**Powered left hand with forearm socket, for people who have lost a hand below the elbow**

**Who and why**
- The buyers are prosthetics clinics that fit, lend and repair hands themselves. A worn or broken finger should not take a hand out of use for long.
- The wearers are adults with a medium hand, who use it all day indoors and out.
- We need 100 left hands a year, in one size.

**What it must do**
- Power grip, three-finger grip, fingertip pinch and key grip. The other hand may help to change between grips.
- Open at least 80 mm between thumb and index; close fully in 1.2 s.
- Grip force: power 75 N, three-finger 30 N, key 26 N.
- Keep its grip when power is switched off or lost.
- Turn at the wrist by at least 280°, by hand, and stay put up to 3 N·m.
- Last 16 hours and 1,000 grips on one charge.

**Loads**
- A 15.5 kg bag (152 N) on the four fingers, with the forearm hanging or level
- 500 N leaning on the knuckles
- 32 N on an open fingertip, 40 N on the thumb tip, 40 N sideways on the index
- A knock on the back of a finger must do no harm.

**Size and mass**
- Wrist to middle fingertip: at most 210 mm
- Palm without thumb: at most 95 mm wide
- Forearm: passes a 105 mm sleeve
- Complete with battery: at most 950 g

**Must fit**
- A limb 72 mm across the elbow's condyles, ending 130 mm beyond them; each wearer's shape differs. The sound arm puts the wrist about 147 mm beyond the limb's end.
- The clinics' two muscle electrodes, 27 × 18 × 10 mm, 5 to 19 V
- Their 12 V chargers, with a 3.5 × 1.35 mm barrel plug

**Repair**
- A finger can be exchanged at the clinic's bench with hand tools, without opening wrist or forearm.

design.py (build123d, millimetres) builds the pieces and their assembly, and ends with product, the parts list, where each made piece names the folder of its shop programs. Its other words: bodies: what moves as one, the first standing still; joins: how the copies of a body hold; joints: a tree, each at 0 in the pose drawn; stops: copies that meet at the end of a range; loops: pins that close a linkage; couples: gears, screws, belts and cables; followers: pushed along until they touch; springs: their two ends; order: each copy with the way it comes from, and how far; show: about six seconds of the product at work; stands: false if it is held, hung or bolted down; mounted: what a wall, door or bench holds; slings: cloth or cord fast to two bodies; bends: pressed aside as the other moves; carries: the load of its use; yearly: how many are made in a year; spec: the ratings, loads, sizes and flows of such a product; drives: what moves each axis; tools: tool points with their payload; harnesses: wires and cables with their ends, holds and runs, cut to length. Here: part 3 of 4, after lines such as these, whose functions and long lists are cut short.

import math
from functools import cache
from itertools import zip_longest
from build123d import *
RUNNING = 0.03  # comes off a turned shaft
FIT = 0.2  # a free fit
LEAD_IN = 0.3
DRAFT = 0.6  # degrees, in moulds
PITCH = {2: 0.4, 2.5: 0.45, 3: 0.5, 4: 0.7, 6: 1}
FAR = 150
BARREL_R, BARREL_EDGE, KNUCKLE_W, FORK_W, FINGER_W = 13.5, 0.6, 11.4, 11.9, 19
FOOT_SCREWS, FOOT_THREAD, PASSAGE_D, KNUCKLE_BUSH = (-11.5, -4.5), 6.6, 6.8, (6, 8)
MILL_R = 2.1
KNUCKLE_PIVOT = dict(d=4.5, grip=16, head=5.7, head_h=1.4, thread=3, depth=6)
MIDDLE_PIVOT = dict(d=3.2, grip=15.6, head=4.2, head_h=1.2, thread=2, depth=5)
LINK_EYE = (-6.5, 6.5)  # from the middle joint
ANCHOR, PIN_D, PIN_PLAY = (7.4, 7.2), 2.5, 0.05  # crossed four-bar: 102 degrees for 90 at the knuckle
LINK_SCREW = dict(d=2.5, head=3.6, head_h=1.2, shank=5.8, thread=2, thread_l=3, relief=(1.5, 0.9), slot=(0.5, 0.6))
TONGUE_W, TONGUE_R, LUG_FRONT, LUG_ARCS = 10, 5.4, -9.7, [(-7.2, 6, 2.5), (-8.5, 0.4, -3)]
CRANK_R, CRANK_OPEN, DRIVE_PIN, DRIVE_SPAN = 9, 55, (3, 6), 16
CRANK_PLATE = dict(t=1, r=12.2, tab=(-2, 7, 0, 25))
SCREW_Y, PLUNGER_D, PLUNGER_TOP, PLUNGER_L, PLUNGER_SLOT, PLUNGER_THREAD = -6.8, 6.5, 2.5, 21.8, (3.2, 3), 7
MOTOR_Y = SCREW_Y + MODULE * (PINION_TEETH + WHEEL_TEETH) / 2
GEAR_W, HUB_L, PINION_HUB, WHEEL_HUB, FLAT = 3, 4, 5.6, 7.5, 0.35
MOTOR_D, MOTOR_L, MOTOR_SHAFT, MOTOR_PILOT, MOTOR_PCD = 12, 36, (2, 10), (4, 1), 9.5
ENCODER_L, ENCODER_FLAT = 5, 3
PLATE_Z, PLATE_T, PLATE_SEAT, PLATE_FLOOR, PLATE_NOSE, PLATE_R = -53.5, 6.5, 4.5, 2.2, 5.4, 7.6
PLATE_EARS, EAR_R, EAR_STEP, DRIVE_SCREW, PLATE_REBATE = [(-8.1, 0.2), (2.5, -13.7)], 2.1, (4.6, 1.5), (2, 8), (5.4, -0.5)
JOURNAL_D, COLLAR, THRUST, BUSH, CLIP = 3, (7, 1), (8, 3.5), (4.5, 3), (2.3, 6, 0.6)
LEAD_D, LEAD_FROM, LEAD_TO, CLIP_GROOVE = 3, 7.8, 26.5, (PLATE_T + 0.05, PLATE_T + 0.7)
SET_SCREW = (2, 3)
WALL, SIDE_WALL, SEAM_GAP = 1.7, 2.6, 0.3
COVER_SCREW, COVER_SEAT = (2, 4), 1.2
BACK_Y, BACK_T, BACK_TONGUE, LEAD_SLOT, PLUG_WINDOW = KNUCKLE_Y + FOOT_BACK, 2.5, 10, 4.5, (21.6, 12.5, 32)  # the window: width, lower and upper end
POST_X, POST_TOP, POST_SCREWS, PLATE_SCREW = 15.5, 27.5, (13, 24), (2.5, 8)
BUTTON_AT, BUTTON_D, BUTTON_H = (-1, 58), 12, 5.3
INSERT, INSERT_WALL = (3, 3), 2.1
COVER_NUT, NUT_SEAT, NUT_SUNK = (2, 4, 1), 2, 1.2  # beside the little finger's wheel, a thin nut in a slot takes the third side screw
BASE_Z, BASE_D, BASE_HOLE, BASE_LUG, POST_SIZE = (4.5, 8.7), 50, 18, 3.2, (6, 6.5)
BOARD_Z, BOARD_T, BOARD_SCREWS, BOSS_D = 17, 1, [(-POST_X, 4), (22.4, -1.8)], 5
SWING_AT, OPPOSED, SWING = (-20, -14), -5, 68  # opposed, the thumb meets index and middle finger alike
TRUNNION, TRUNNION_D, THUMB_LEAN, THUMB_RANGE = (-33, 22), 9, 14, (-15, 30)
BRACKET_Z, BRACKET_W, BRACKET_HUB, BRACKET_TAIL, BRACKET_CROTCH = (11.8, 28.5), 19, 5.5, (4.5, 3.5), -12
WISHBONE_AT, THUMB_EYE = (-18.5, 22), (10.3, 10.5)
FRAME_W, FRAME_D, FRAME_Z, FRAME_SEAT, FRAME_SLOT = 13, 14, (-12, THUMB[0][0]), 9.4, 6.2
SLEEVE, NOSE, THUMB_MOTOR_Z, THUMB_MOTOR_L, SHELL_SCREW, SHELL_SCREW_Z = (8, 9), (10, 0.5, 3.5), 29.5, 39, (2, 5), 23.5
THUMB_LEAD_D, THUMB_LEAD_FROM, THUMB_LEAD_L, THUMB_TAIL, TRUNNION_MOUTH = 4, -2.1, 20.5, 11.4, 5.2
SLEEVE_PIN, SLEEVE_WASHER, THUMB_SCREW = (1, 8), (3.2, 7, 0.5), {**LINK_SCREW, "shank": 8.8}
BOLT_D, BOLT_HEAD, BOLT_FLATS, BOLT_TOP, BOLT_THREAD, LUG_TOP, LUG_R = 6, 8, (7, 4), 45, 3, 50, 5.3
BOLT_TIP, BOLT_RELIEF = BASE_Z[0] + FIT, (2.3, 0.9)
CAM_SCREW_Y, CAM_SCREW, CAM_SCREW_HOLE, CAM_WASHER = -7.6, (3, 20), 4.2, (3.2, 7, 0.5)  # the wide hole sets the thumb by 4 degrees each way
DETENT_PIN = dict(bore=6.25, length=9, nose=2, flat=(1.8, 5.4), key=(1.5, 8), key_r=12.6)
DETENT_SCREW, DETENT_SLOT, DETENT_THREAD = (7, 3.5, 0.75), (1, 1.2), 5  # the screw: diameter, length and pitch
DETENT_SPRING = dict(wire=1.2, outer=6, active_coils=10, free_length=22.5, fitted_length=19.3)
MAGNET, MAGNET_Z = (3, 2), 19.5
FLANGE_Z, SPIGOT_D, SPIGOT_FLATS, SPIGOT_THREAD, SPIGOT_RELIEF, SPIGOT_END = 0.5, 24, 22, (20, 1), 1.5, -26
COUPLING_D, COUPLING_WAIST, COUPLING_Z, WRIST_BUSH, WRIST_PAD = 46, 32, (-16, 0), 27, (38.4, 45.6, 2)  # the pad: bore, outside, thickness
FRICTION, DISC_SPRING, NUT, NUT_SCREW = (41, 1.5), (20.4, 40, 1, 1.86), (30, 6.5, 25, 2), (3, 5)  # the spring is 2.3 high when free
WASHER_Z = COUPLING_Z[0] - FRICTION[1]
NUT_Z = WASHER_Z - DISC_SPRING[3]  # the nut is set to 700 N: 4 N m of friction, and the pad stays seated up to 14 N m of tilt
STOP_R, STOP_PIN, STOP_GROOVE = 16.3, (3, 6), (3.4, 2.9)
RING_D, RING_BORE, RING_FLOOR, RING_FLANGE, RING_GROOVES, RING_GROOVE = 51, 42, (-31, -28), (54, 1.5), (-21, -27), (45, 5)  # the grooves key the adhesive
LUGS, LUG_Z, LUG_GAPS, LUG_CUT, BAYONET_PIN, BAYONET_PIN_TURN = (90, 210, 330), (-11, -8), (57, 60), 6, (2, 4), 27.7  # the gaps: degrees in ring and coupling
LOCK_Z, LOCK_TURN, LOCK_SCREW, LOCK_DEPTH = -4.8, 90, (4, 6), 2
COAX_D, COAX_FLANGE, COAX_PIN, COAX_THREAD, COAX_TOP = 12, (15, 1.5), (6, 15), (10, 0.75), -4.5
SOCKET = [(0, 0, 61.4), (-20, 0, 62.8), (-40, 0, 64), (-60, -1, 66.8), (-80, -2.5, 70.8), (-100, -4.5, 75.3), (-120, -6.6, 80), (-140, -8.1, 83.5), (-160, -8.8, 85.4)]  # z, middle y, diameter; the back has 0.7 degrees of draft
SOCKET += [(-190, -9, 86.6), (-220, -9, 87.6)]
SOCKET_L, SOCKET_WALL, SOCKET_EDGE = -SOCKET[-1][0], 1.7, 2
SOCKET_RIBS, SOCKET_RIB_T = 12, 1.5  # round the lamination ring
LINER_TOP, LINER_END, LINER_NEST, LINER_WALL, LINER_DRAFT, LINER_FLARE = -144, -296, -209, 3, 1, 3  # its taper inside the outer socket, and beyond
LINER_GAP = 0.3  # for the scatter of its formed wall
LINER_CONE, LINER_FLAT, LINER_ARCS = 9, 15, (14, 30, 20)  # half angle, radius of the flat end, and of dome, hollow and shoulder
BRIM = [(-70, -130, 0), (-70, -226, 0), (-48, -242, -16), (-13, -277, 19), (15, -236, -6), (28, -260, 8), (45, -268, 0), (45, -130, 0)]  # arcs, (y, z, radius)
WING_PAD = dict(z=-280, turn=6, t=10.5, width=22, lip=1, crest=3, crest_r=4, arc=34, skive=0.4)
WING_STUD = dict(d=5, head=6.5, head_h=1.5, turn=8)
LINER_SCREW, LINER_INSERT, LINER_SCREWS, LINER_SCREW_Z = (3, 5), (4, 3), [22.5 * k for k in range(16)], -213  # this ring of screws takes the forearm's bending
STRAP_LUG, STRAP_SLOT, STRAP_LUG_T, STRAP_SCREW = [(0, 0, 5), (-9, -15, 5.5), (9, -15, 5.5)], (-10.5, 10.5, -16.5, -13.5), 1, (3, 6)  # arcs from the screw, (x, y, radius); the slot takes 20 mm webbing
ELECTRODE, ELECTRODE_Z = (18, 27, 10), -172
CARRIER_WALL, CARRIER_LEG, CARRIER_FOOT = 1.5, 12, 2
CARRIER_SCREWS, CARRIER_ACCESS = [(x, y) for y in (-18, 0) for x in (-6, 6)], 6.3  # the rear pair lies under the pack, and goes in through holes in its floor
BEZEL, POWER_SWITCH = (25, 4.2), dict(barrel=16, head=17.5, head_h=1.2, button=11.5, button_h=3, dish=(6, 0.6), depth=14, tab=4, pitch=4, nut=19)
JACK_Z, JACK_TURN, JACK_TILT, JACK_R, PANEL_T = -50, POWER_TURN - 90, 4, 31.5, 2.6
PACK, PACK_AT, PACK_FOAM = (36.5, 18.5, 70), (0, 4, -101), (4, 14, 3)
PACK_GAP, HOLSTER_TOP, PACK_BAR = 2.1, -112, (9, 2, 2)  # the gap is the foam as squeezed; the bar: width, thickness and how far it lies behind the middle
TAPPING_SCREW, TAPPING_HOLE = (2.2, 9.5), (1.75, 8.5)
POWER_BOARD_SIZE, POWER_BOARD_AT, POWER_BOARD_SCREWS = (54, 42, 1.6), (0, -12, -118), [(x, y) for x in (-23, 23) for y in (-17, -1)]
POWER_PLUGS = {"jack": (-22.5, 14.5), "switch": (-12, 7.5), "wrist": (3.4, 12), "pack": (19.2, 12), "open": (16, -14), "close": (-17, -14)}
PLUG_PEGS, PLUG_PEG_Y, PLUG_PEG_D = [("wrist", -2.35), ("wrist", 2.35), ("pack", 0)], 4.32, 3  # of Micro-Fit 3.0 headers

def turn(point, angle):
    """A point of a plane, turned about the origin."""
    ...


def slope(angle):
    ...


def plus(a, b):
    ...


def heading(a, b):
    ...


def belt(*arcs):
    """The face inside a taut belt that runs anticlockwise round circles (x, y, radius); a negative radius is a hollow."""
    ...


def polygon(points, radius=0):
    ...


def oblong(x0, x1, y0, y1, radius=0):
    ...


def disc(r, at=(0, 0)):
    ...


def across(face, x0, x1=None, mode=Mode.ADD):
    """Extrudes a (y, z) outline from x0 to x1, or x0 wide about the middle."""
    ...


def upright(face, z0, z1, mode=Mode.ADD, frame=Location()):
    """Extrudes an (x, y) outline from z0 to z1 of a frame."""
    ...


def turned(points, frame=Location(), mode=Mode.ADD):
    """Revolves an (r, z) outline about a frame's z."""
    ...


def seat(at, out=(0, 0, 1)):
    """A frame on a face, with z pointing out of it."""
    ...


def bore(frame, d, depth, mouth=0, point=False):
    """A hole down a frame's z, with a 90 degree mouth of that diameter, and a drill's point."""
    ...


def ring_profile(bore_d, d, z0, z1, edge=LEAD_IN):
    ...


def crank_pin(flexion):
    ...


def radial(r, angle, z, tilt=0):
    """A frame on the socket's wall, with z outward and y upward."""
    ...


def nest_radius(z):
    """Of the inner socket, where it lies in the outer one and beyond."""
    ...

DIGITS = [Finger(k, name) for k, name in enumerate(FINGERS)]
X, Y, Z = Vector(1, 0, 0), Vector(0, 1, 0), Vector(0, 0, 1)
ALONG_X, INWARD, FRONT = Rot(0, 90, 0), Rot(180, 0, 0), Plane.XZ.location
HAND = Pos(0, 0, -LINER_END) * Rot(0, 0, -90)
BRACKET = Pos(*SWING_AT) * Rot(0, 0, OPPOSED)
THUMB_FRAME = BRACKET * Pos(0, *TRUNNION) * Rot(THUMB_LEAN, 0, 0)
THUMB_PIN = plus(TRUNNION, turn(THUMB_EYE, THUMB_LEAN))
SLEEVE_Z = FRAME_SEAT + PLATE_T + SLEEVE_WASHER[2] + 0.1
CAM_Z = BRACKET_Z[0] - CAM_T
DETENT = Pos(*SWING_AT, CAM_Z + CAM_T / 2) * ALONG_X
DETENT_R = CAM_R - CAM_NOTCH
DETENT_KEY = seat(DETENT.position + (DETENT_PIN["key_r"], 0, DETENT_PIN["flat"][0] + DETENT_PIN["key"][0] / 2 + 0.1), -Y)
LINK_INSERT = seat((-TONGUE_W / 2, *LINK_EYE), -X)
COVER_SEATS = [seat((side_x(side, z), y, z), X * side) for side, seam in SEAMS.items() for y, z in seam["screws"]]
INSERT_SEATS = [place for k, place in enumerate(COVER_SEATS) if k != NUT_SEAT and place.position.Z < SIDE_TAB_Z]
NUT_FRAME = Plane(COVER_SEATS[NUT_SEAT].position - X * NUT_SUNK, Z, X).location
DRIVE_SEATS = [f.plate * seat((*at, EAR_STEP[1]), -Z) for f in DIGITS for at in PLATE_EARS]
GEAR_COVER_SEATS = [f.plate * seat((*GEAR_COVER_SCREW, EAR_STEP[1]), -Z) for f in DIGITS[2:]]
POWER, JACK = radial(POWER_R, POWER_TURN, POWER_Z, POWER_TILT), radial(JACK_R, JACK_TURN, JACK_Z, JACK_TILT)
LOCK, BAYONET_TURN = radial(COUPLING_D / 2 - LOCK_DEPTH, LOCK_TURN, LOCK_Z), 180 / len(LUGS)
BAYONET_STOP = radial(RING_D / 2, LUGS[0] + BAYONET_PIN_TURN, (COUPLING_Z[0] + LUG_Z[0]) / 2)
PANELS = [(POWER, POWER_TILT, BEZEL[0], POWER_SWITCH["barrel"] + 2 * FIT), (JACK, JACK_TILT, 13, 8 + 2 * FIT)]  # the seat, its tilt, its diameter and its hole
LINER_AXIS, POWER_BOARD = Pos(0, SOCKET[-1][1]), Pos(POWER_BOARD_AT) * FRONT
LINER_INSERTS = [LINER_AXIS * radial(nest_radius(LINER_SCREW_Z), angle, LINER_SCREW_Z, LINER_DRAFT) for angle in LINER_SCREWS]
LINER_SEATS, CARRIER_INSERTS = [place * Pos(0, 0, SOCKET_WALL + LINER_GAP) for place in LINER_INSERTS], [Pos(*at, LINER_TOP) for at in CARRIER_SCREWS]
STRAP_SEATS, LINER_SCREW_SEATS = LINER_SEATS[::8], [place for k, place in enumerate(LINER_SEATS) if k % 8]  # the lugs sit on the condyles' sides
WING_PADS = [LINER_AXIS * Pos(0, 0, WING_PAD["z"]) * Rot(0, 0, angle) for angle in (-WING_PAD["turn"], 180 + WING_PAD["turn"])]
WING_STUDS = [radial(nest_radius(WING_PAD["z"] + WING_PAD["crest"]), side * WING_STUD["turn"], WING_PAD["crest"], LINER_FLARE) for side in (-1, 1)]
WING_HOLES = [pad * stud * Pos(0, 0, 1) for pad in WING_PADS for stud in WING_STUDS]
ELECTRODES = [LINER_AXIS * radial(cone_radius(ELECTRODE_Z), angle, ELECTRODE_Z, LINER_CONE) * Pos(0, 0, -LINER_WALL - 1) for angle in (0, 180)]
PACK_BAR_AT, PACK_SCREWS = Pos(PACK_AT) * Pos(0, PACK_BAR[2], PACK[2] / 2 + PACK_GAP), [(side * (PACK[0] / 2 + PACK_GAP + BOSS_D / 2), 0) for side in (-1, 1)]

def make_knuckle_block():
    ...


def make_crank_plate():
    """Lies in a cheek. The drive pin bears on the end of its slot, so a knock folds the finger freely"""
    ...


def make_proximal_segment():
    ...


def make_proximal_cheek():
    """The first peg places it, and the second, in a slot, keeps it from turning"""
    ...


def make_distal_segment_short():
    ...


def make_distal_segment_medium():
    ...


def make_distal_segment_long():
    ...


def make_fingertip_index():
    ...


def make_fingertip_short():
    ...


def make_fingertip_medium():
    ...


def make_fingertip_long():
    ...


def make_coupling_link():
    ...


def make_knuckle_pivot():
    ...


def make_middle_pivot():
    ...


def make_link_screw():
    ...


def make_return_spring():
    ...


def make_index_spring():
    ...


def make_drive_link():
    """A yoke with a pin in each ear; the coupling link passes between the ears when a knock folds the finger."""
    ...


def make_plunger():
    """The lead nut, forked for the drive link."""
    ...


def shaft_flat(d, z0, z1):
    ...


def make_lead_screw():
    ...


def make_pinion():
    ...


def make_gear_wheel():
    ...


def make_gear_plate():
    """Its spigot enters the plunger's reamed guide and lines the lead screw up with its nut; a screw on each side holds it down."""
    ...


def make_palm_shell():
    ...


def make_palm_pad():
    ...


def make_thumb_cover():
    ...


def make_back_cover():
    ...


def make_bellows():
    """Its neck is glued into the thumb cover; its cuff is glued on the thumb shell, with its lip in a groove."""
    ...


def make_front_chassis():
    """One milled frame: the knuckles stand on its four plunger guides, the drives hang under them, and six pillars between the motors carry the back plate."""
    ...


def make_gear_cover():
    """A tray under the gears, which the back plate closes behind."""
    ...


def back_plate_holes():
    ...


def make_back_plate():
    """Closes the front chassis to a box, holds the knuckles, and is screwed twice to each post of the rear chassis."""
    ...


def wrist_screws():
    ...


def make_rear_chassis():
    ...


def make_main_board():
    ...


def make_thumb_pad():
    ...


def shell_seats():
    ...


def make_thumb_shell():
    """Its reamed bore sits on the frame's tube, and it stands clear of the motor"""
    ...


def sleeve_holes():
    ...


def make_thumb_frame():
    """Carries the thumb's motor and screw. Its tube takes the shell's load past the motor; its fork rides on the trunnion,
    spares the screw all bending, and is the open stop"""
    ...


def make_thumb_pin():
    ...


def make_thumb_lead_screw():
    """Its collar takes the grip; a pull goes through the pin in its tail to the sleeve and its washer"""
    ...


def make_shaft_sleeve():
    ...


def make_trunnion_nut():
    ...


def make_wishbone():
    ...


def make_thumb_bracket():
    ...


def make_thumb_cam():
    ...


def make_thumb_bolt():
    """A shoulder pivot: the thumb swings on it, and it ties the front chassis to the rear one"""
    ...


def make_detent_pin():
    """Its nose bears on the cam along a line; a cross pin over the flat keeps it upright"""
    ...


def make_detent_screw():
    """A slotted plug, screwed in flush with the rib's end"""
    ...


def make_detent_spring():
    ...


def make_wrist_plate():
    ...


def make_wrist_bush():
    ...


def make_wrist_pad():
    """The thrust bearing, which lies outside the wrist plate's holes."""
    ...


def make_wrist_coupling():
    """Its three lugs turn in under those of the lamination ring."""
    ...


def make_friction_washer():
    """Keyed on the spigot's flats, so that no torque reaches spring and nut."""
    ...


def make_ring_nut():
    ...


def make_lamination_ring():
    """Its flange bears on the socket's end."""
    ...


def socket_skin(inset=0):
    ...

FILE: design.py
def socket_body():
    """The outer socket before it is hollowed, with flat seats for bezel, jack and the ring's flange."""
    with BuildPart() as body:
        add(socket_skin())
        fillet(body.edges().sort_by(Axis.Z)[-1], SOCKET_EDGE)
        for place, tilt, d, _ in PANELS:
            r, flare = d / 2 + FIT, PANEL_T * slope(2 * tilt)
            turned([(0, -PANEL_T), (r + flare, -PANEL_T), (r, 0), (0, 0)], place)
            turned([(0, 0), (r, 0), (r + flare, PANEL_T), (0, PANEL_T)], place, Mode.SUBTRACT)
        bore(seat((0, 0, 0)), RING_FLANGE[0] + 2 * FIT, RING_FLANGE[1])
    return body.part


def socket_room():
    """What the mould's core forms: ribs that centre the ring, and a flat land behind each panel nut, which runs on to the closed end"""
    r, top, length, half = (RING_D + FIT) / 2, -RING_FLANGE[1], -RING_FLOOR[0], SOCKET_RIB_T / 2
    rib = polygon([(-half, 0), (half, 0), (half - length * slope(DRAFT), -length), (length * slope(DRAFT) - half, -length)])
    with BuildPart() as room:
        add(socket_skin(SOCKET_WALL))
        upright(disc(FAR), top - SOCKET_WALL, 1, Mode.SUBTRACT)
        for k in range(SOCKET_RIBS):
            upright(rib, 0, RING_D, Mode.SUBTRACT, radial(0, 360 * (k + 0.5) / SOCKET_RIBS, 0))
        for place, tilt, d, _ in PANELS:
            low, high = (1 - d / 2, -PANEL_T), (d / 2 - 1, -PANEL_T)
            upright(polygon([low, high, plus(high, turn((FAR, 0), tilt - DRAFT)), (FAR, d), (low[0], d)]), -d, d, Mode.SUBTRACT, place * Plane.YZ.location)
        turned([(0, top), (r, top), (r + length * slope(DRAFT), top - length), (0, top - length)])
    return room.part


def slide_frame(place, tilt):
    """In the middle of a panel, with z level, as the mould's slide draws."""
    return place * Pos(0, 0, -PANEL_T / 2) * Rot(tilt, 0, 0)


def make_outer_socket():
    with BuildPart() as socket:
        add(socket_body())
        add(socket_room(), mode=Mode.SUBTRACT)
        for place, tilt, _, hole in PANELS:
            upright(disc(hole / 2), -PANEL_T, PANEL_T, Mode.SUBTRACT, slide_frame(place, tilt))
        bore(LOCK * Pos(0, 0, 12), LOCK_SCREW[0] + 0.5, 12)
        for place in LINER_SEATS:
            bore(place * Pos(0, 0, 1), LINER_SCREW[0] + 3 * FIT, 2 * SOCKET_WALL)
    return socket.part


def liner_skin(inset=0, end=LINER_END):
    """The inner socket's outer body, or what lies so far inside it."""
    dome_r, hollow_r, shoulder_r = LINER_ARCS
    top, shoulder = (LINER_FLAT, LINER_TOP - dome_r), plus((nest_radius(LINER_NEST), LINER_NEST), turn((-shoulder_r, 0), LINER_DRAFT))
    off, along = turn(plus(shoulder, turn(top, 180)), -LINER_CONE)
    hollow = plus(top, turn((dome_r + hollow_r, along + math.sqrt((hollow_r + shoulder_r + FIT) ** 2 - (dome_r + hollow_r - off) ** 2)), LINER_CONE))
    with BuildPart() as body:
        half = belt((0, end, 0), *((nest_radius(z) - inset, z, 0) for z in (end, -SOCKET_L)), (*shoulder, shoulder_r - inset), (*hollow, -hollow_r - inset), (*top, dome_r - inset), (0, LINER_TOP - inset, 0))
        revolve(LINER_AXIS * Rot(0, 0, -90) * FRONT * half, Axis(LINER_AXIS.position, Z))
    return body.part


def electrode_window():
    """Seen from the side, as the router cuts it."""
    (w, h, _), (_, y, z) = ELECTRODE, ELECTRODES[0].position
    return oblong(y - w / 2 - FIT, y + w / 2 + FIT, z - h / 2 - FIT, z + h / 2 + FIT + (LINER_WALL + 1) * slope(LINER_CONE), MILL_R)


def make_inner_socket():
    """Formed over the wearer's cast, trimmed, and screwed into the outer socket's mouth. It hangs on the elbow by two wings, whose pads reach in
    5 mm a side over the condyles; slits part them from the cup behind the elbow, so that they spring open as it is put on"""
    with BuildPart() as liner:
        add(liner_skin(end=LINER_END - 1))
        add(liner_skin(LINER_WALL, LINER_END - 2), mode=Mode.SUBTRACT)
        across(belt(*BRIM), FAR, mode=Mode.INTERSECT)  # the brim is buffed round by hand
        across(electrode_window(), FAR, mode=Mode.SUBTRACT)
        for place in LINER_INSERTS + CARRIER_INSERTS:
            bore(place * Pos(0, 0, 1), LINER_INSERT[0], LINER_WALL + 2)
        for place in WING_HOLES:
            bore(place, WING_STUD["d"], LINER_WALL + 2)
    return liner.part


def make_pack_carrier():
    """Stands on the inner socket's end with pack and power board. Its two springy legs press the electrodes through their windows onto the skin"""
    (w, h, t), (_, y, z), wall, middle = ELECTRODE, PACK_AT, CARRIER_WALL, SOCKET[-1][1]
    half, deep, floor, top = PACK[0] / 2 + PACK_GAP, PACK[1] / 2 + PACK_GAP, z - PACK[2] / 2 - PACK_GAP, PACK_BAR_AT.position.Z
    with BuildPart() as carrier:
        add(liner_skin(-LINER_GAP - wall))
        upright(oblong(-FAR, FAR, middle - CARRIER_LEG / 2, middle + CARRIER_LEG / 2), ELECTRODE_Z, 0, Mode.INTERSECT)
        for place in ELECTRODES:
            upright(oblong(-w / 2 - wall, w / 2 + wall, -h / 2 - wall, h / 2 + wall, 3), LINER_WALL + 1 + LINER_GAP + FIT, t / 2 + wall, frame=place)
            upright(oblong(-w / 2 - 0.1, w / 2 + 0.1, -h / 2 - 0.1, h / 2 + 0.1, 2.1), 0, t, Mode.SUBTRACT, place)
        add(liner_skin(-LINER_GAP), mode=Mode.SUBTRACT)
        upright(disc(LINER_FLAT - 0.5, (0, middle)), LINER_TOP, LINER_TOP + CARRIER_FOOT)
        for x in (-half / 2, 0, half / 2):
            across(polygon([(y - deep, LINER_TOP + 1), (0, LINER_TOP + 1), (y + deep, floor - wall), (y - deep, floor - wall)]), x - 1, x + 1)
        upright(oblong(-half - wall, half + wall, y - deep - wall, y + deep + wall, 2), floor - wall, HOLSTER_TOP)
        upright(oblong(-half - wall, half + wall, y - PACK_FOAM[1] / 2, y + PACK_FOAM[1] / 2 + PACK_BAR[2]), HOLSTER_TOP, top + 1)
        for at in PACK_SCREWS:
            upright(Pos(*at) * oblong(-BOSS_D / 2, BOSS_D / 2, -BOSS_D / 2, BOSS_D / 2, 1), -TAPPING_HOLE[1] - wall, 0, frame=PACK_BAR_AT)
            bore(PACK_BAR_AT * Pos(*at), *TAPPING_HOLE)
        upright(oblong(-FAR, FAR, -PACK_BAR[0] / 2 - SEAM_GAP, PACK_BAR[0] / 2 + SEAM_GAP), 0, 1, Mode.SUBTRACT, PACK_BAR_AT)
        for at in POWER_BOARD_SCREWS:
            upright(disc(3, at), -9, 0, frame=POWER_BOARD)
            bore(POWER_BOARD * Pos(*at), TAPPING_HOLE[0], 9)
        upright(oblong(-half, half, y - deep, y + deep), floor, 0, Mode.SUBTRACT)
        for place in CARRIER_INSERTS:
            bore(place * Pos(0, 0, CARRIER_FOOT), LINER_SCREW[0] + 3 * FIT, CARRIER_FOOT)
        for at in CARRIER_SCREWS[2:]:
            bore(Pos(*at, floor), CARRIER_ACCESS, wall)
    return carrier.part

def pack_bar_outline():
    half = PACK_SCREWS[1][0] + 3.5
    return oblong(-half, half, -PACK_BAR[0] / 2, PACK_BAR[0] / 2, 2) - [disc(TAPPING_SCREW[0] / 2 + SEAM_GAP, at) for at in PACK_SCREWS]


def make_pack_bar():
    """Keeps the pack in its carrier"""
    with BuildPart() as bar:
        upright(pack_bar_outline(), 0, PACK_BAR[1])
    return bar.part


def wing_pad_section():
    s, half = WING_PAD, WING_PAD["width"] / 2
    low, crest, high = (nest_radius(s["z"] + z) - LINER_WALL for z in (-half, s["crest"], half))
    return belt((low, -half, 0), (high, half, 0), (high - s["lip"], half, 0), (crest - s["t"] + s["crest_r"], s["crest"], s["crest_r"]), (low - s["lip"], -half, 0))


def make_wing_pad():
    """A rubber wedge with skived ends, buttoned into its wing by two studs. The condyle slides in over its gentle side and hangs on its steep side"""
    s, section, r = WING_PAD, wing_pad_section(), WING_STUD["d"] / 2
    stud = [(0, -LINER_WALL - 1), (r, -LINER_WALL - 1), (r, LINER_GAP), (WING_STUD["head"] / 2, LINER_GAP), (r - LEAD_IN, LINER_GAP + WING_STUD["head_h"]), (0, LINER_GAP + WING_STUD["head_h"])]
    with BuildPart() as pad:
        revolve(Rot(0, 0, -s["arc"] / 2) * FRONT * section, Axis.Z, s["arc"])
        split(bisect_by=Plane.YZ.offset(section.bounding_box().min.X - s["skive"]))
        for place in WING_STUDS:
            turned(stud, place)
    return pad.part


def make_strap_lug():
    """Holds the webbing of the shoulder harness, which carries hand and bag if the elbow's grip slips"""
    with BuildPart() as lug:
        upright(belt(*STRAP_LUG) - oblong(*STRAP_SLOT, 1), 0, STRAP_LUG_T)
        bore(seat((0, 0, STRAP_LUG_T)), STRAP_SCREW[0] + 2 * FIT, STRAP_LUG_T)
    return lug.part


def make_bezel():
    d, high = BEZEL
    with BuildPart() as bezel:
        upright(disc(d / 2) - disc((POWER_SWITCH["barrel"] + FIT) / 2), 0, high)
        fillet(bezel.edges().group_by(Axis.Z)[-1].sort_by(SortBy.RADIUS)[-1], high - 0.5)
    return bezel.part


def make_pack_foam():
    with BuildPart() as foam:
        Box(*PACK_FOAM, align=(Align.CENTER, Align.CENTER, Align.MIN))
    return foam.part


def power_board_outline():
    w, h, _ = POWER_BOARD_SIZE
    return oblong(-w / 2, w / 2, -h / 2, h / 2, 1.5)


def make_power_board():
    pegs = [disc(PLUG_PEG_D / 2, plus(POWER_PLUGS[plug], (x, PLUG_PEG_Y))) for plug, x in PLUG_PEGS]
    with BuildPart() as board:
        upright(power_board_outline() - pegs - [disc(1.2, at) for at in POWER_BOARD_SCREWS], 0, POWER_BOARD_SIZE[2])
    return board.part


# ---------------------------------------------------------------- bought parts

def countersink(d):
    """ISO 10642 head."""
    return 2.24 * d


def hexagon(across_flats):
    return polygon([turn((across_flats / math.sqrt(3), 0), 60 * k) for k in range(6)])


def make_screw(kind, d, length):
    r, tip = d / 2, [(d / 2, 0.1 * d - length), (0.4 * d, -length), (0, -length)]
    wide, high = {"cap": (1.83 * d, d), "button": (1.9 * d, 0.55 * d), "pan": (2 * d, 0.8 * d), "tapping": (1.9 * d, 0.83 * d)}.get(kind, (d, 0))
    with BuildPart() as screw:
        if high:
            upright(disc(wide / 2), 0, high)
            fillet(screw.edges().sort_by(Axis.Z)[-1], high * {"cap": 0.1, "button": 0.8}.get(kind, 0.5))
        top = [(countersink(d) / 2, 0), (r, r - countersink(d) / 2)] if kind == "countersunk" else [(r, 0)]
        turned([(0, 0), *top, *([(r, 0.8 * d - length), (0.2, -length), (0, -length)] if kind == "tapping" else tip)])
        if kind in ("pan", "tapping"):
            for angle in (0, 90):
                upright(Rot(0, 0, angle) * oblong(-0.55 * d, 0.55 * d, -0.12 * d, 0.12 * d), 0.4 * high, high, Mode.SUBTRACT)
        else:
            upright(hexagon(d * {"cap": 0.83, "set": 0.45}.get(kind, 0.65)), high - 0.4 * d, high, Mode.SUBTRACT)
    return screw.part


def make_ring(bore_d, d, length, edge=0.1):
    """A dowel, magnet, bush, insert or bearing ring."""
    with BuildPart() as ring:
        turned(ring_profile(bore_d, d, min(length, 0), max(length, 0), edge))
    return ring.part


def make_dowel(d, length):
    return make_ring(0, d, length, d / 10)


def make_clip():
    groove, d, t = CLIP
    with BuildPart() as clip:
        upright(disc(d / 2) - disc(groove / 2), 0, t)
        upright(polygon([(0, -0.4 * groove), (d, -0.8 * groove), (d, 0.8 * groove), (0, 0.4 * groove)]), 0, t, Mode.SUBTRACT)
    return clip.part


def make_spring_pin(d, length):
    with BuildPart() as pin:
        turned(ring_profile(0.6 * d, d, -length / 2, length / 2, d / 10))
        upright(oblong(0, d, -d / 20, d / 20), -length, length, Mode.SUBTRACT)
    return pin.part


def make_motor(length, threaded):
    """Planetary head, coreless motor and encoder; the leads leave by the flat on the encoder."""
    with BuildPart() as motor:
        turned(ring_profile(0, MOTOR_D, 0, length, 0.2))
        for z in (length - ENCODER_L - 21, length - ENCODER_L):
            upright(disc(MOTOR_D) - disc(MOTOR_D / 2 - 0.2), z - 0.3, z, Mode.SUBTRACT)
        upright(oblong(-FAR, FAR, ENCODER_FLAT, FAR), length - ENCODER_L, length, Mode.SUBTRACT)
        if threaded:
            upright(disc(NOSE[0] / 2), -NOSE[2], 0)
        else:
            upright(disc(MOTOR_PILOT[0] / 2 - 0.01), -MOTOR_PILOT[1], 0)
            for side in (-1, 1):
                bore(seat((side * MOTOR_PCD / 2, 0, 0), -Z), 2, 3.5)
        upright(disc(MOTOR_SHAFT[0] / 2 + 0.01), -FAR, 5, Mode.SUBTRACT)
    return motor.part


def make_motor_shaft(length):
    with BuildPart() as shaft:
        turned(ring_profile(0, MOTOR_SHAFT[0] - 0.01, -length, 4.95, 0.15))
        shaft_flat(MOTOR_SHAFT[0], -length, HUB_L - length)
    return shaft.part


def make_disc_spring():
    """As the nut squeezes it."""
    inner, outer, t, high = DISC_SPRING
    with BuildPart() as spring:
        turned([(inner / 2, 0), (outer / 2, high - t), (outer / 2, high), (inner / 2, t)])
    return spring.part


def make_coaxial_socket():
    with BuildPart() as socket:
        turned(ring_profile(0, COAX_D - 2 * RUNNING, SPIGOT_END + 1, COAX_TOP))
        upright(disc(COAX_FLANGE[0] / 2), COAX_TOP - COAX_FLANGE[1], COAX_TOP)
        bore(seat((0, 0, SPIGOT_END + 1), -Z), COAX_PIN[0] + 0.1, COAX_PIN[1], COAX_PIN[0] + 2)
    return socket.part


def make_coaxial_plug():
    with BuildPart() as plug:
        turned(ring_profile(0, COAX_THREAD[0], -3.5, 1))
        upright(hexagon(13), 0, 1.5)
        turned(ring_profile(0, COAX_PIN[0], 0, COAX_PIN[1] + 1.5, 1))
    return plug.part


def make_power_switch():
    s = POWER_SWITCH
    with BuildPart() as switch:
        turned([(0, -s["depth"]), (s["barrel"] / 2, -s["depth"]), (s["barrel"] / 2, 0), (s["head"] / 2, 0), (s["button"] / 2 + 1, s["head_h"]), (0, s["head_h"])])
        bore(seat((0, 0, s["head_h"])), s["button"] + FIT, 4.1)
        for x in (-s["pitch"], 0, s["pitch"]):
            upright(oblong(x - 0.25, x + 0.25, -1.4, 1.4), -s["depth"] - s["tab"], -s["depth"])
    return switch.part


def make_power_button():
    s = POWER_SWITCH
    wide, deep = s["dish"]
    r = wide**2 / (8 * deep) + deep / 2
    with BuildPart() as button:
        turned(ring_profile(0, s["button"], 0, s["button_h"], 0.4))
        with Locations(Pos(0, 0, s["button_h"] - deep + r) * ALONG_X * Rot(0, 0, 180)):
            Sphere(r, mode=Mode.SUBTRACT)
    return button.part


def make_nut(d, across_flats, high):
    with BuildPart() as nut:
        upright(hexagon(across_flats) - disc(d / 2), 0, high)
    return nut.part


def make_jack():
    """Barrel socket 3.5 x 1.35."""
    with BuildPart() as jack:
        turned([(0, -12), (4, -12), (4, 0), (5.1, 0), (5.1, 1), (4.6, 1.5), (1.95, 1.5), (1.95, -7.5), (0.65, -7.5), (0.65, 0.5), (0, 0.5)])
        for x in (-2, 2):
            upright(oblong(x - 0.15, x + 0.15, -0.8, 0.8), -17, -12)
    return jack.part


def make_block(size, corner):
    """The pack, or an electrode."""
    with BuildPart() as block:
        upright(oblong(-size[0] / 2, size[0] / 2, -size[1] / 2, size[1] / 2, corner), 0, size[2])
    return block.part


# ---------------------------------------------------------------- assembly

def copies(piece, *places):
    return [HAND * place * piece for place in places]


def in_fingers(place, tip=None):
    return [place(f) for f in DIGITS if tip in (None, f.tip)]


def cross_pin(frame, at, length):
    return frame * Pos(-length / 2, *at) * ALONG_X


def on_flat(frame, shaft, z):
    return frame * seat((0, FLAT - shaft / 2 - SET_SCREW[1], z), -Y)


THUMB_SEAT, THUMB_MOTOR = THUMB_FRAME * Pos(0, 0, FRAME_SEAT) * Rot(0, 0, 90), THUMB_FRAME * Pos(0, 0, THUMB_MOTOR_Z)
THUMB_SLEEVE, CAM = THUMB_FRAME * Pos(0, 0, SLEEVE_Z) * Rot(0, 0, 90), Pos(*SWING_AT, CAM_Z)
WISHBONE_FRAME = BRACKET * Pos(0, *WISHBONE_AT) * Rot(heading(WISHBONE_AT, THUMB_PIN), 0, 0)
SPRING_R = DETENT_R + DETENT_PIN["length"]
SWITCH = POWER * Pos(0, 0, BEZEL[1])
HUB_Z = -GEAR_W - HUB_L / 2
FOAM_SEATS = [Pos(0, 0, -PACK[2] / 2 - PACK_GAP) * Rot(0, 0, 90),
              *(Pos(side * (PACK[0] - PACK_FOAM[0]) / 2, 0, PACK[2] / 2 + PACK_GAP) * Rot(180, 0, 0) for side in (-1, 1)),
              *(Pos(side * (PACK[0] / 2 + PACK_GAP), 0, -PACK_FOAM[1] / 2) * Rot(0, 0, 90) * Rot(-side * 90, 0, 0) for side in (-1, 1)),
              *(Pos(side * PACK[0] / 4, face * (PACK[1] / 2 + PACK_GAP), HOLSTER_TOP - PACK_AT[2] - PACK_FOAM[1] / 2 - 1) * Rot(face * 90, 0, 0) for face in (-1, 1) for side in (-1, 1))]

if __name__ == "__main__":
    assembly = Compound(children=[
        *copies(make_outer_socket(), Pos()),  # Outer socket
        *copies(make_inner_socket(), Pos()),  # Inner socket
        *copies(make_pack_carrier(), Pos()),  # Pack carrier
        *copies(make_screw("button", *LINER_SCREW), *(place * Pos(0, 0, CARRIER_FOOT) for place in CARRIER_INSERTS)),  # Carrier screw
        *copies(make_pack_bar(), PACK_BAR_AT),  # Pack bar
        *copies(make_screw("tapping", *TAPPING_SCREW), *(PACK_BAR_AT * Pos(*at, PACK_BAR[1]) for at in PACK_SCREWS)),  # Pack screw
        *copies(make_wing_pad(), *WING_PADS),  # Wing pad
        *copies(make_lamination_ring(), Pos()),  # Lamination ring
        *copies(make_bezel(), POWER),  # Bezel
        *copies(make_power_switch(), SWITCH),  # Power switch
        *copies(make_power_button(), SWITCH * Pos(0, 0, POWER_SWITCH["head_h"] - 2.5)),  # Power button
        *copies(make_nut(POWER_SWITCH["barrel"], POWER_SWITCH["nut"], 3), POWER * Pos(0, 0, -PANEL_T) * INWARD),  # Switch nut
        *copies(make_jack(), JACK),  # Charging jack
        *copies(make_nut(8, 10, 2), JACK * Pos(0, 0, -PANEL_T) * INWARD),  # Jack nut
        *copies(make_block(PACK, 4), Pos(PACK_AT) * Pos(0, 0, -PACK[2] / 2)),  # Battery pack
        *copies(make_pack_foam(), *(Pos(PACK_AT) * place for place in FOAM_SEATS)),  # Pack foam
        *copies(make_block(ELECTRODE, 2), *ELECTRODES),  # Electrode
        *copies(make_power_board(), POWER_BOARD),  # Power board
        *copies(make_coaxial_plug(), Pos(0, 0, RING_FLOOR[1])),  # Coaxial plug
        *copies(make_screw("button", *LINER_SCREW), *LINER_SCREW_SEATS),  # Liner screw
        *copies(make_strap_lug(), *STRAP_SEATS),  # Strap lug
        *copies(make_screw("button", *STRAP_SCREW), *(place * Pos(0, 0, STRAP_LUG_T) for place in STRAP_SEATS)),  # Strap screw
        *copies(make_ring(LINER_SCREW[0], LINER_INSERT[0], -LINER_INSERT[1]), *LINER_INSERTS, *CARRIER_INSERTS),  # Liner insert
        *copies(make_screw("set", *LOCK_SCREW), LOCK * Pos(0, 0, LOCK_SCREW[1])),  # Lock screw
        *copies(make_dowel(*BAYONET_PIN), BAYONET_STOP * Pos(0, 0, -BAYONET_PIN[1])),  # Bayonet pin
        *copies(make_wrist_coupling(), Pos()),  # Wrist coupling
        *copies(make_wrist_bush(), Pos()),  # Wrist bush
        *copies(make_wrist_plate(), Pos()),  # Wrist plate
        *copies(make_wrist_pad(), Pos()),  # Wrist pad
        *copies(make_friction_washer(), Pos(0, 0, WASHER_Z)),  # Friction washer
        *copies(make_disc_spring(), Pos(0, 0, NUT_Z)),  # Disc spring
        *copies(make_ring_nut(), Pos(0, 0, NUT_Z)),  # Ring nut
        *copies(make_screw("set", *NUT_SCREW), seat((0, SPIGOT_THREAD[0] / 2 + NUT_SCREW[1], NUT_Z - NUT[1] / 2), Y)),  # Nut screw
        *copies(make_dowel(*STOP_PIN), Pos(0, -STOP_R, COUPLING_Z[1] - STOP_GROOVE[1] + 0.7)),  # Stop pin
        *copies(make_coaxial_socket(), Pos()),  # Coaxial socket
        *copies(make_rear_chassis(), Pos()),  # Rear chassis
        *copies(make_screw("countersunk", 3, 8), *(Pos(*at, BASE_Z[1]) for at in wrist_screws())),  # Wrist screw
        *copies(make_main_board(), Pos(0, 0, BOARD_Z)),  # Main board
        *copies(make_screw("pan", 2, 4), *(Pos(*at, BOARD_Z + BOARD_T) for at in BOARD_SCREWS)),  # Board screw
        *copies(make_screw("tapping", *TAPPING_SCREW), *(POWER_BOARD * Pos(*at, POWER_BOARD_SIZE[2]) for at in POWER_BOARD_SCREWS)),  # Power board screw
        *copies(make_front_chassis(), Pos()),  # Front chassis
        *copies(make_gear_cover(), Pos()),  # Gear cover
        *copies(make_screw("cap", *DRIVE_SCREW), *GEAR_COVER_SEATS),  # Gear cover screw
        *copies(make_back_plate(), Pos(0, BACK_Y, 0) * FRONT),  # Back plate
        *copies(make_screw("countersunk", *PLATE_SCREW), *(seat((x, BACK_Y + BACK_T, z), Y) for x, z in back_plate_holes())),  # Plate screw
        *copies(make_ring(0, BUTTON_D, BUTTON_H, 0.6), seat((BUTTON_AT[0], BACK_Y + BACK_T, BUTTON_AT[1]), Y)),  # Program switch
        *copies(make_palm_shell(), Pos()),  # Palm shell
        *copies(make_palm_pad(), Pos()),  # Palm pad
        *copies(make_thumb_cover(), Pos()),  # Thumb cover
        *copies(make_back_cover(), Pos()),  # Back cover
        *copies(make_screw("pan", *COVER_SCREW), *(p * Pos(0, 0, COVER_SEAT) for p in COVER_SEATS)),  # Cover screw
        *copies(make_ring(2, INSERT[0], -INSERT[1]), *(p * Pos(0, 0, -LEAD_IN) for p in INSERT_SEATS)),  # Cover insert
        *copies(make_nut(*COVER_NUT), NUT_FRAME * INWARD),  # Cover nut
        *copies(make_bellows(), Pos()),  # Bellows
        *copies(make_knuckle_block(), *in_fingers(lambda f: f.knuckle)),  # Knuckle block
        *copies(make_ring(KNUCKLE_PIVOT["d"], *KNUCKLE_BUSH, 0.2), *in_fingers(lambda f: cross_pin(f.knuckle, (0, 0), KNUCKLE_BUSH[1]))),  # Knuckle bush
        *copies(make_proximal_segment(), *in_fingers(lambda f: f.proximal)),  # Proximal segment
        *copies(make_proximal_cheek(), *in_fingers(lambda f: f.proximal)),  # Proximal cheek
        *copies(make_crank_plate(), *(f.proximal * Plane.YZ.offset(x).location for f in DIGITS for x in (FORK_W / 2, -FORK_W / 2 - CRANK_PLATE["t"]))),  # Crank plate
        *copies(make_distal_segment_short(), *in_fingers(lambda f: f.distal, "short")),  # Distal segment short
        *copies(make_distal_segment_medium(), *in_fingers(lambda f: f.distal, "medium")),  # Distal segment medium
        *copies(make_distal_segment_long(), *in_fingers(lambda f: f.distal, "long")),  # Distal segment long
        *copies(make_fingertip_index(), DIGITS[0].distal),  # Fingertip index
        *copies(make_fingertip_short(), DIGITS[-1].distal),  # Fingertip short
        *copies(make_fingertip_medium(), *in_fingers(lambda f: f.distal, "medium")),  # Fingertip medium
        *copies(make_fingertip_long(), *in_fingers(lambda f: f.distal, "long")),  # Fingertip long
        *copies(make_coupling_link(), *in_fingers(lambda f: f.coupler)),  # Coupling link
        *copies(make_dowel(PIN_D, 10), *in_fingers(lambda f: cross_pin(f.knuckle, ANCHOR, 10))),  # Anchor pin
        *copies(make_link_screw(), *in_fingers(lambda f: f.distal * Pos(TONGUE_W / 2 - LINK_SCREW["head_h"], *LINK_EYE) * ALONG_X)),  # Link screw
        *copies(make_ring(2, INSERT[0], -INSERT[1]), *in_fingers(lambda f: f.distal * LINK_INSERT)),  # Link insert
        *copies(make_knuckle_pivot(), *in_fingers(lambda f: cross_pin(f.proximal, (0, 0), KNUCKLE_PIVOT["grip"]))),  # Knuckle pivot
        *copies(make_middle_pivot(), *in_fingers(lambda f: cross_pin(f.joint, (0, 0), MIDDLE_PIVOT["grip"]))),  # Middle pivot
        *copies(make_screw("button", 3, 5), *in_fingers(lambda f: f.proximal * Pos(KNUCKLE_PIVOT["grip"] / 2, 0, 0) * ALONG_X)),  # Knuckle screw
        *copies(make_screw("pan", 2, 4), *in_fingers(lambda f: f.joint * Pos(MIDDLE_PIVOT["grip"] / 2, 0, 0) * ALONG_X)),  # Middle screw
        *copies(make_index_spring(), DIGITS[0].joint),  # Index spring
        *copies(make_return_spring(), *(f.joint for f in DIGITS[1:])),  # Return spring
        *copies(make_drive_link(), *in_fingers(lambda f: f.link)),  # Drive link
        *copies(make_dowel(*DRIVE_PIN), *(f.knuckle * seat((side * DRIVE_SPAN / 2, *crank_pin(f.flexion)), X * -side) for f in DIGITS for side in (1, -1))),  # Drive pin
        *copies(make_plunger(), *in_fingers(lambda f: f.plunger)),  # Plunger
        *copies(make_dowel(PIN_D, 6), *in_fingers(lambda f: cross_pin(f.plunger, (0, 0), 6))),  # Plunger pin
        *copies(make_gear_plate(), *in_fingers(lambda f: f.plate)),  # Gear plate
        *copies(make_screw("cap", *DRIVE_SCREW), *DRIVE_SEATS),  # Drive screw
        *copies(make_lead_screw(), *in_fingers(lambda f: f.screw)),  # Lead screw
        *copies(make_clip(), *in_fingers(lambda f: f.screw * Pos(0, 0, PLATE_T + 0.08))),  # Clip
        *copies(make_ring(JOURNAL_D, *BUSH), *(p * Pos(0, 0, THRUST[1]) for p in [*in_fingers(lambda f: f.screw), THUMB_SEAT])),  # Bush
        *copies(make_ring(JOURNAL_D + FIT, THRUST[0], THRUST[1] - 1), *(p * Pos(0, 0, 1) for p in [*in_fingers(lambda f: f.screw), THUMB_SEAT])),  # Thrust bearing
        *copies(make_ring(JOURNAL_D, THRUST[0] - FIT, 1), *in_fingers(lambda f: f.screw), THUMB_SEAT),  # Thrust ring
        *copies(make_gear_wheel(), *in_fingers(lambda f: f.wheel)),  # Gear wheel
        *copies(make_pinion(), *in_fingers(lambda f: f.pinion)),  # Pinion
        *copies(make_screw("set", *SET_SCREW), *in_fingers(lambda f: on_flat(f.wheel, JOURNAL_D, HUB_Z))),  # Wheel screw
        *copies(make_screw("set", *SET_SCREW), *in_fingers(lambda f: on_flat(f.pinion, MOTOR_SHAFT[0], HUB_Z))),  # Pinion screw
        *copies(make_motor(MOTOR_L, False), *in_fingers(lambda f: f.motor)),  # Finger motor
        *copies(make_motor_shaft(MOTOR_SHAFT[1]), *in_fingers(lambda f: f.motor * Rot(0, 0, 90))),  # Finger motor shaft
        *copies(make_screw("countersunk", 2, 5), *(f.plate * seat((side * MOTOR_PCD / 2, MOTOR_Y, 0), -Z) for f in DIGITS for side in (-1, 1))),  # Motor screw
        *copies(make_thumb_bracket(), BRACKET),  # Thumb bracket
        *copies(make_thumb_cam(), CAM),  # Thumb cam
        *copies(make_ring(*CAM_WASHER), BRACKET * Pos(0, CAM_SCREW_Y, BRACKET_Z[1])),  # Cam washer
        *copies(make_screw("cap", *CAM_SCREW), BRACKET * Pos(0, CAM_SCREW_Y, BRACKET_Z[1] + CAM_WASHER[2])),  # Cam screw
        *copies(make_ring(0, *MAGNET, 0.15), BRACKET * seat((0, sum(BRACKET_TAIL) - LEAD_IN, MAGNET_Z), -Y)),  # Magnet
        *copies(make_thumb_bolt(), Pos(*SWING_AT)),  # Thumb bolt
        *copies(make_screw("cap", 3, 10), Pos(*SWING_AT, LUG_TOP)),  # Bolt screw
        *copies(make_detent_pin(), DETENT * Pos(0, 0, DETENT_R)),  # Detent pin
        *copies(make_spring_pin(*DETENT_PIN["key"]), DETENT_KEY),  # Detent key
        *copies(make_detent_spring(), DETENT * Pos(0, 0, SPRING_R)),  # Detent spring
        *copies(make_detent_screw(), DETENT * Pos(0, 0, SPRING_R + DETENT_SPRING["fitted_length"] + DETENT_SCREW[1])),  # Detent screw
        *copies(make_trunnion_nut(), THUMB_FRAME * ALONG_X),  # Trunnion nut
        *copies(make_wishbone(), WISHBONE_FRAME),  # Wishbone
        *copies(make_dowel(PIN_D, 18), cross_pin(BRACKET, WISHBONE_AT, 18)),  # Wishbone pin
        *copies(make_thumb_pin(), THUMB_FRAME * Pos(FRAME_W / 2 - THUMB_SCREW["head_h"], *THUMB_EYE) * ALONG_X),  # Thumb pin
        *copies(make_thumb_frame(), THUMB_FRAME),  # Thumb frame
        *copies(make_thumb_lead_screw(), THUMB_SEAT),  # Thumb lead screw
        *copies(make_shaft_sleeve(), THUMB_SLEEVE),  # Shaft sleeve
        *copies(make_ring(*SLEEVE_WASHER), THUMB_SEAT * Pos(0, 0, PLATE_T)),  # Sleeve washer
        *copies(make_spring_pin(*SLEEVE_PIN), THUMB_SLEEVE * seat((0, 0, sleeve_holes()[0]), -Y)),  # Sleeve pin
        *copies(make_screw("set", *SET_SCREW), on_flat(THUMB_SLEEVE, MOTOR_SHAFT[0], sleeve_holes()[1])),  # Sleeve screw
        *copies(make_motor(THUMB_MOTOR_L, True), THUMB_MOTOR * Rot(0, 0, -90)),  # Thumb motor
        *copies(make_motor_shaft(THUMB_MOTOR_Z - SLEEVE_Z - SLEEVE[1] / 2 - 0.5), THUMB_MOTOR * Rot(0, 0, 90)),  # Thumb motor shaft
        *copies(make_thumb_shell(), THUMB_FRAME),  # Thumb shell
        *copies(make_thumb_pad(), THUMB_FRAME),  # Thumb pad
        *copies(make_screw("pan", *SHELL_SCREW), *(THUMB_FRAME * p for p in shell_seats())),  # Shell screw
    ])


# ---------------------------------------------------------------- product

def at(frame, *point):
    return [round(c, 4) for c in (HAND * frame * Pos(*point)).position]


def way(frame, *direction):
    return [round(c, 6) for c in ((HAND * frame * Pos(*direction)).position - (HAND * frame).position).normalized()]


def numbered(name, first, last=None):
    return [f"{name}-{n}" for n in (range(first, last + 1) if last else range(1, first + 1))]


def each(n, *names):
    return [f"{name}-{n}" for name in names]


def thread(male, d, start, end, pitch=None):
    return {"male": male, "d": d, "pitch": pitch or PITCH[d], "from": list(start), "to": list(end)}


def axial(male, d, z0, z1, pitch=None):
    return thread(male, d, (0, 0, z0), (0, 0, z1), pitch)


def shoulder_thread(s):
    return [axial(True, s["thread"], -s["shank"] - s["relief"][1], -s["shank"] - s["thread_l"])]


def made(material, finish, *names, **more):
    return {name: {"folder": name.lower().replace(" ", "_"), "material": material, "finish": finish, **more} for name in names}


def bought(name, finish, grams, **more):
    return {"bought": name, "finish": finish, "grams": grams, **more}


def put(names, frame=None, direction=(0, 0, 1), travel=30):
    step = {"put": [names] if isinstance(names, str) else names}
    return step if frame is None else {**step, "from": way(frame, *direction), "travel": travel}


def led(name, frame, *moves):
    return {"put": [name], "path": [[round(c * math.hypot(*move), 3) for c in way(frame, *move)] for move in moves]}


def group(name, *steps):
    return {"group": name, "steps": list(steps)}


def joint(name, kind, on, moves, frame, point, axis, **more):
    return {"name": name, "type": kind, "on": on, "moves": moves, "at": at(frame, *point), "axis": way(frame, *axis), **more}


PALM_FRAME, UP, DOWN, LEFT, RIGHT, BACK, FORE = Pos(), (0, 0, 1), (0, 0, -1), (-1, 0, 0), (1, 0, 0), (0, 1, 0), (0, -1, 0)
GREY, SOFT_GREY = "#858786 paint", "#676865 rubber"
FINGER_MOTOR = "coreless planetary gear motor 12 mm, 6 V, 1 A, 5:1, with encoder"
THUMB_GEAR_MOTOR = "coreless planetary gear motor 12 mm, 6 V, 1 A, 20:1, with encoder"
THRUST_BEARING, PUSH_BUTTON = "thrust ball bearing BA 3, 3 x 8 x 3.5, static rating 0.72 kN", "panel push button switch 16 mm, latching, changeover, 24 V 5 A, with leads"
DC_SOCKET = "charging jack for a 3.5 x 1.35 barrel plug, M8 x 0.75 with nut, 12 V 1 A, with leads"
pieces = {
    **made("PC-ABS V0", "#1c4b72 gloss paint", "Outer socket"),
    **made("PA12", GREY, "Palm shell", "Thumb cover", "Back cover", "Thumb shell"),
    **made("PA6-GF30", GREY, "Proximal segment", "Proximal cheek"),
    **made("PA12", "#9a9c9b plastic", "Distal segment short", "Distal segment medium", "Distal segment long"),
    **made("PA12", "#2c2c2b plastic", "Gear cover", "Pack carrier"),
    **made("PP", "white plastic", "Inner socket"),
    **made("silicone", SOFT_GREY, "Fingertip index", "Fingertip short", "Fingertip medium", "Fingertip long"),
    **made("rubber NBR", SOFT_GREY, "Palm pad", "Thumb pad"),
    **made("rubber CR", "#555552 rubber", "Bellows", "Wing pad"),
    **made("aluminium 7075-T6", "aluminium", "Crank plate", "Drive link", "Gear plate", "Back plate", "Thumb bracket", "Strap lug"),
    **made("aluminium 7075-T6", "#8f8e8a aluminium", "Knuckle block"),
    **made("aluminium 6061-T6", "#6f6c68 aluminium", "Front chassis"),
    **made("aluminium 7075-T6", "aluminium", "Thumb frame", threads=[thread(False, THUMB_SCREW["thread"], (THUMB_SCREW["thread_l"] - FRAME_W / 2, *THUMB_EYE), (-FRAME_W / 2, *THUMB_EYE))]),
    **made("phosphor bronze", "nickel", "Coupling link"),
    **made("phosphor bronze", "bronze", "Plunger", threads=[axial(False, LEAD_D, -PLUNGER_L, PLUNGER_THREAD - PLUNGER_L)]),
    **made("aluminium 7075-T6", "aluminium", "Rear chassis", threads=[thread(False, BOLT_THREAD, (*SWING_AT, BASE_Z[1]), (*SWING_AT, BASE_Z[0]))]),
    **made("aluminium 6061-T6", "aluminium", "Wrist coupling", "Lamination ring"),
    **made("aluminium 6061-T6", "aluminium", "Wrist plate", threads=[axial(True, SPIGOT_THREAD[0], SPIGOT_END, WASHER_Z - SPIGOT_RELIEF, SPIGOT_THREAD[1])]),
    **made("aluminium 6061-T6", "aluminium", "Ring nut", threads=[axial(False, SPIGOT_THREAD[0], 0, -NUT[1], SPIGOT_THREAD[1])]),
    **made("titanium grade 2", "titanium", "Knuckle pivot", "Middle pivot"),

    **made("stainless steel 303", "stainless steel", "Pinion"),
    **made("stainless steel 303", "stainless steel", "Link screw", threads=shoulder_thread(LINK_SCREW)),
    **made("stainless steel 303", "stainless steel", "Thumb pin", threads=shoulder_thread(THUMB_SCREW)),
    **made("stainless steel 420", "stainless steel", "Lead screw", threads=[axial(True, LEAD_D, LEAD_FROM, LEAD_TO)]),
    **made("stainless steel 303", "stainless steel", "Thumb lead screw", threads=[axial(True, THUMB_LEAD_D, THUMB_LEAD_FROM, -THUMB_LEAD_L)]),
    **made("stainless steel 303", "stainless steel", "Thumb bolt", threads=[axial(True, BOLT_THREAD, BASE_Z[1] - BOLT_RELIEF[1], BOLT_TIP)]),
    **made("stainless steel 303", "stainless steel", "Detent screw", threads=[axial(True, DETENT_SCREW[0], 0, -DETENT_SCREW[1], DETENT_SCREW[2])]),
    **made("stainless steel 420", "stainless steel", "Thumb cam", "Detent pin"),
    **made("spring steel", "steel", "Return spring", "Index spring", "Detent spring"),
    **made("brass C360", "brass", "Gear wheel", "Wishbone", "Shaft sleeve"),
    **made("phosphor bronze", "bronze", "Trunnion nut", threads=[thread(False, THUMB_LEAD_D, (-TRUNNION_D / 2, 0, 0), (TRUNNION_D / 2, 0, 0))]),
    **made("acetal (POM)", "black plastic", "Wrist bush", "Wrist pad", "Bezel", "Pack bar"),
    **made("phosphor bronze", "bronze", "Friction washer"),
    **made("foam", "black foam", "Pack foam"),
    **made("FR4", "green", "Main board", "Power board"),
    "Finger motor": bought(FINGER_MOTOR, "nickel", 19, threads=[thread(False, 2, (side * MOTOR_PCD / 2, 0, 0), (side * MOTOR_PCD / 2, 0, 3.5)) for side in (-1, 1)]),
    "Finger motor shaft": bought(FINGER_MOTOR, "steel", 0.35),
    "Thumb motor": bought(THUMB_GEAR_MOTOR, "nickel", 21, threads=[axial(True, NOSE[0], 0, -NOSE[2], NOSE[1])]),
    "Thumb motor shaft": bought(THUMB_GEAR_MOTOR, "steel", 0.3),
    "Thrust bearing": bought(THRUST_BEARING, "steel", 0.6),
    "Thrust ring": bought(THRUST_BEARING, "steel", 0.3),
    "Bush": bought("wrapped composite bush 3 x 4.5 x 3", "tin-plated steel", 0.2),
    "Knuckle bush": bought("self-lubricating plastic plain bush 4.5 x 6 x 8, 80 MPa", "dark grey plastic", 0.14),
    "Drive pin": bought("hardened dowel pin 3 m6 x 6, steel, ISO 8734", "ground steel", 0.33, material="hardened steel, 60 HRC"),
    "Anchor pin": bought("hardened dowel pin 2.5 m6 x 10, steel, ISO 8734", "ground steel", 0.38, material="hardened steel, 60 HRC"),
    "Plunger pin": bought("hardened dowel pin 2.5 m6 x 6, steel, ISO 8734", "ground steel", 0.23, material="hardened steel, 60 HRC"),
    "Sleeve pin": bought("slotted spring pin 1 x 8, ISO 8752, 0.7 kN", "blackened steel", 0.03, material="spring steel"),
    "Detent key": bought("slotted spring pin 1.5 x 8, ISO 8752", "blackened steel", 0.07, material="spring steel"),
    "Disc spring": bought("disc spring 40 x 20.4 x 1, DIN 2093 series C, 2.3 high when free", "blackened steel", 7.3, material="spring steel"),
    "Nut screw": bought("brass-tipped set screw M3 x 5", "blackened steel", 0.2, threads=[axial(True, NUT_SCREW[0], 0, -NUT_SCREW[1])]),
    "Battery pack": bought("lithium-ion battery pack 7.4 V 2200 mAh, 7 A, with protection board and thermistor", "#2a5fa8 plastic", 100),
    "Electrode": bought("myoelectric electrode sensor 27 x 18 x 10, 5 to 19 V, with lead", "#c9b79a plastic", 4.4),
    "Program switch": bought("sealed push switch 12 mm, self-adhesive, 24 V 50 mA, with leads", "dark grey rubber", 0.8),
    "Power switch": bought(PUSH_BUTTON, "black plastic", 6, threads=[axial(True, POWER_SWITCH["barrel"], 0, -POWER_SWITCH["depth"], 1)]),
    "Power button": bought(PUSH_BUTTON, "#aebbb0 plastic", 0.5),
    "Switch nut": bought(PUSH_BUTTON, "nickel", 2.5, threads=[axial(False, POWER_SWITCH["barrel"], 0, 3, 1)]),
    "Charging jack": bought(DC_SOCKET, "black plastic", 1, threads=[axial(True, 8, 0, -12, 0.75)]),
    "Jack nut": bought(DC_SOCKET, "nickel", 0.6, threads=[axial(False, 8, 0, 2, 0.75)]),
    "Coaxial plug": bought("rotating coaxial wrist plug, 4 poles, 12 V 5 A, with leads", "gold", 3, threads=[axial(True, COAX_THREAD[0], 0, -3.5, COAX_THREAD[1])]),
    "Coaxial socket": bought("rotating coaxial wrist socket, 4 poles, 12 V 5 A, with leads", "black plastic", 4),
    **{name: {"bought": standard} for standard, names in {
        "ISO10642 M2x5": ("Motor screw",), "ISO10642 M2.5x8": ("Plate screw",), "ISO10642 M3x8": ("Wrist screw",), "ISO7380 M3x5": ("Liner screw", "Carrier screw"), "ISO7380 M3x6": ("Strap screw",),
        "ISO7045 M2x4": ("Board screw", "Middle screw"), "ISO7045 M2x5": ("Shell screw",), "ISO4762 M3x10": ("Bolt screw",), "ISO4762 M3x20": ("Cam screw",), "ISO7089 M3": ("Cam washer",), "NYLON M3": ("Sleeve washer",),
        "ISO4026 M2x3": ("Wheel screw", "Pinion screw", "Sleeve screw"), "ISO4026 M4x6": ("Lock screw",),
        "ISO4762 M2x8": ("Drive screw", "Gear cover screw"), "TAPPING 2.2x9.5": ("Pack screw", "Power board screw"), "ISO2338 2x4": ("Bayonet pin",), "ISO2338 3x6": ("Stop pin",), "ISO2338 2.5x18": ("Wishbone pin",),
        "INSERT M2x3": ("Cover insert", "Link insert"), "INSERT M3x3": ("Liner insert",), "ISO4035 M2": ("Cover nut",), "DIN6799 2.3": ("Clip",), "MAGNET 3x2": ("Magnet",)}.items() for name in names},
    "Cover screw": {"bought": "ISO7045 M2x4", "finish": "blackened steel"},
    "Knuckle screw": {"bought": "ISO7380 M3x5", "finish": "blackened steel"},
}

PLATE_SCREWS = numbered("Plate screw", len(back_plate_holes()))
bodies = {
    "socket": ["Outer socket-1"],
    "power button": ["Power button-1"],
    "palm": [*each(1, "Wrist plate", "Friction washer", "Disc spring", "Ring nut", "Nut screw", "Stop pin", "Coaxial socket", "Rear chassis", "Main board", "Front chassis", "Gear cover", "Back plate",
                   "Program switch", "Palm shell", "Palm pad", "Thumb cover", "Back cover", "Bellows", "Thumb bolt", "Bolt screw", "Detent key", "Detent spring", "Detent screw"),
             *(copy for name, count in {"Wrist screw": 3, "Board screw": 2, "Gear cover screw": 2, "Plate screw": len(PLATE_SCREWS), "Cover screw": 8, "Cover insert": len(INSERT_SEATS), "Cover nut": 1, "Motor screw": 8, "Drive screw": 8}.items() for copy in numbered(name, count))],
    "detent": ["Detent pin-1"],
    "thumb bracket": each(1, "Thumb bracket", "Thumb cam", "Cam screw", "Cam washer", "Magnet", "Wishbone pin"),
    "trunnion": ["Trunnion nut-1"],
    "wishbone": ["Wishbone-1"],
    "thumb": [*each(1, "Thumb frame", "Thumb pin", "Thumb motor", "Thumb shell", "Thumb pad", "Sleeve washer"), *numbered("Shell screw", 2), *each(5, "Bush", "Thrust bearing")],
    "thumb screw": [*each(1, "Thumb lead screw", "Shaft sleeve", "Sleeve pin", "Sleeve screw", "Thumb motor shaft"), "Thrust ring-5"],
}
# Set screws, pivot, link, detent, drive, plate and motor screws, the thumb's bolt, pin and motor nose go in with medium threadlocker.
joins = [
    ["Wrist bush-1", "Wrist coupling-1", "press"], ["Lamination ring-1", "Outer socket-1", "glue"], ["Bayonet pin-1", "Lamination ring-1", "press"],
    ["Stop pin-1", "Wrist plate-1", "press"], ["Coaxial socket-1", "Wrist plate-1", "glue"], ["Program switch-1", "Back plate-1", "glue"],
    ["Palm pad-1", "Palm shell-1", "glue"], ["Thumb pad-1", "Thumb shell-1", "glue"], ["Bellows-1", "Thumb cover-1", "glue"], ["Bellows-1", "Thumb shell-1", "glue"],
    ["Detent key-1", "Rear chassis-1", "press"], ["Sleeve pin-1", "Shaft sleeve-1", "press"], ["Sleeve pin-1", "Thumb lead screw-1", "press"], ["Magnet-1", "Thumb bracket-1", "glue"],
    ["Wishbone pin-1", "Thumb bracket-1", "press"], ["Bush-5", "Thumb frame-1", "press"],
    *([copy, "Pack carrier-1", "glue"] for copy in numbered("Electrode", 2)),
    *([copy, "Inner socket-1", "snap"] for copy in numbered("Wing pad", 2)),
    *([copy, "Battery pack-1", "glue"] for copy in numbered("Pack foam", len(FOAM_SEATS))),
    *([copy, "Inner socket-1", "press"] for copy in numbered("Liner insert", len(LINER_INSERTS + CARRIER_INSERTS))),
    *([copy, "Gear cover-1", "press"] for copy in numbered("Cover insert", len(INSERT_SEATS))),
    ["Cover nut-1", "Gear cover-1", "glue"],
]
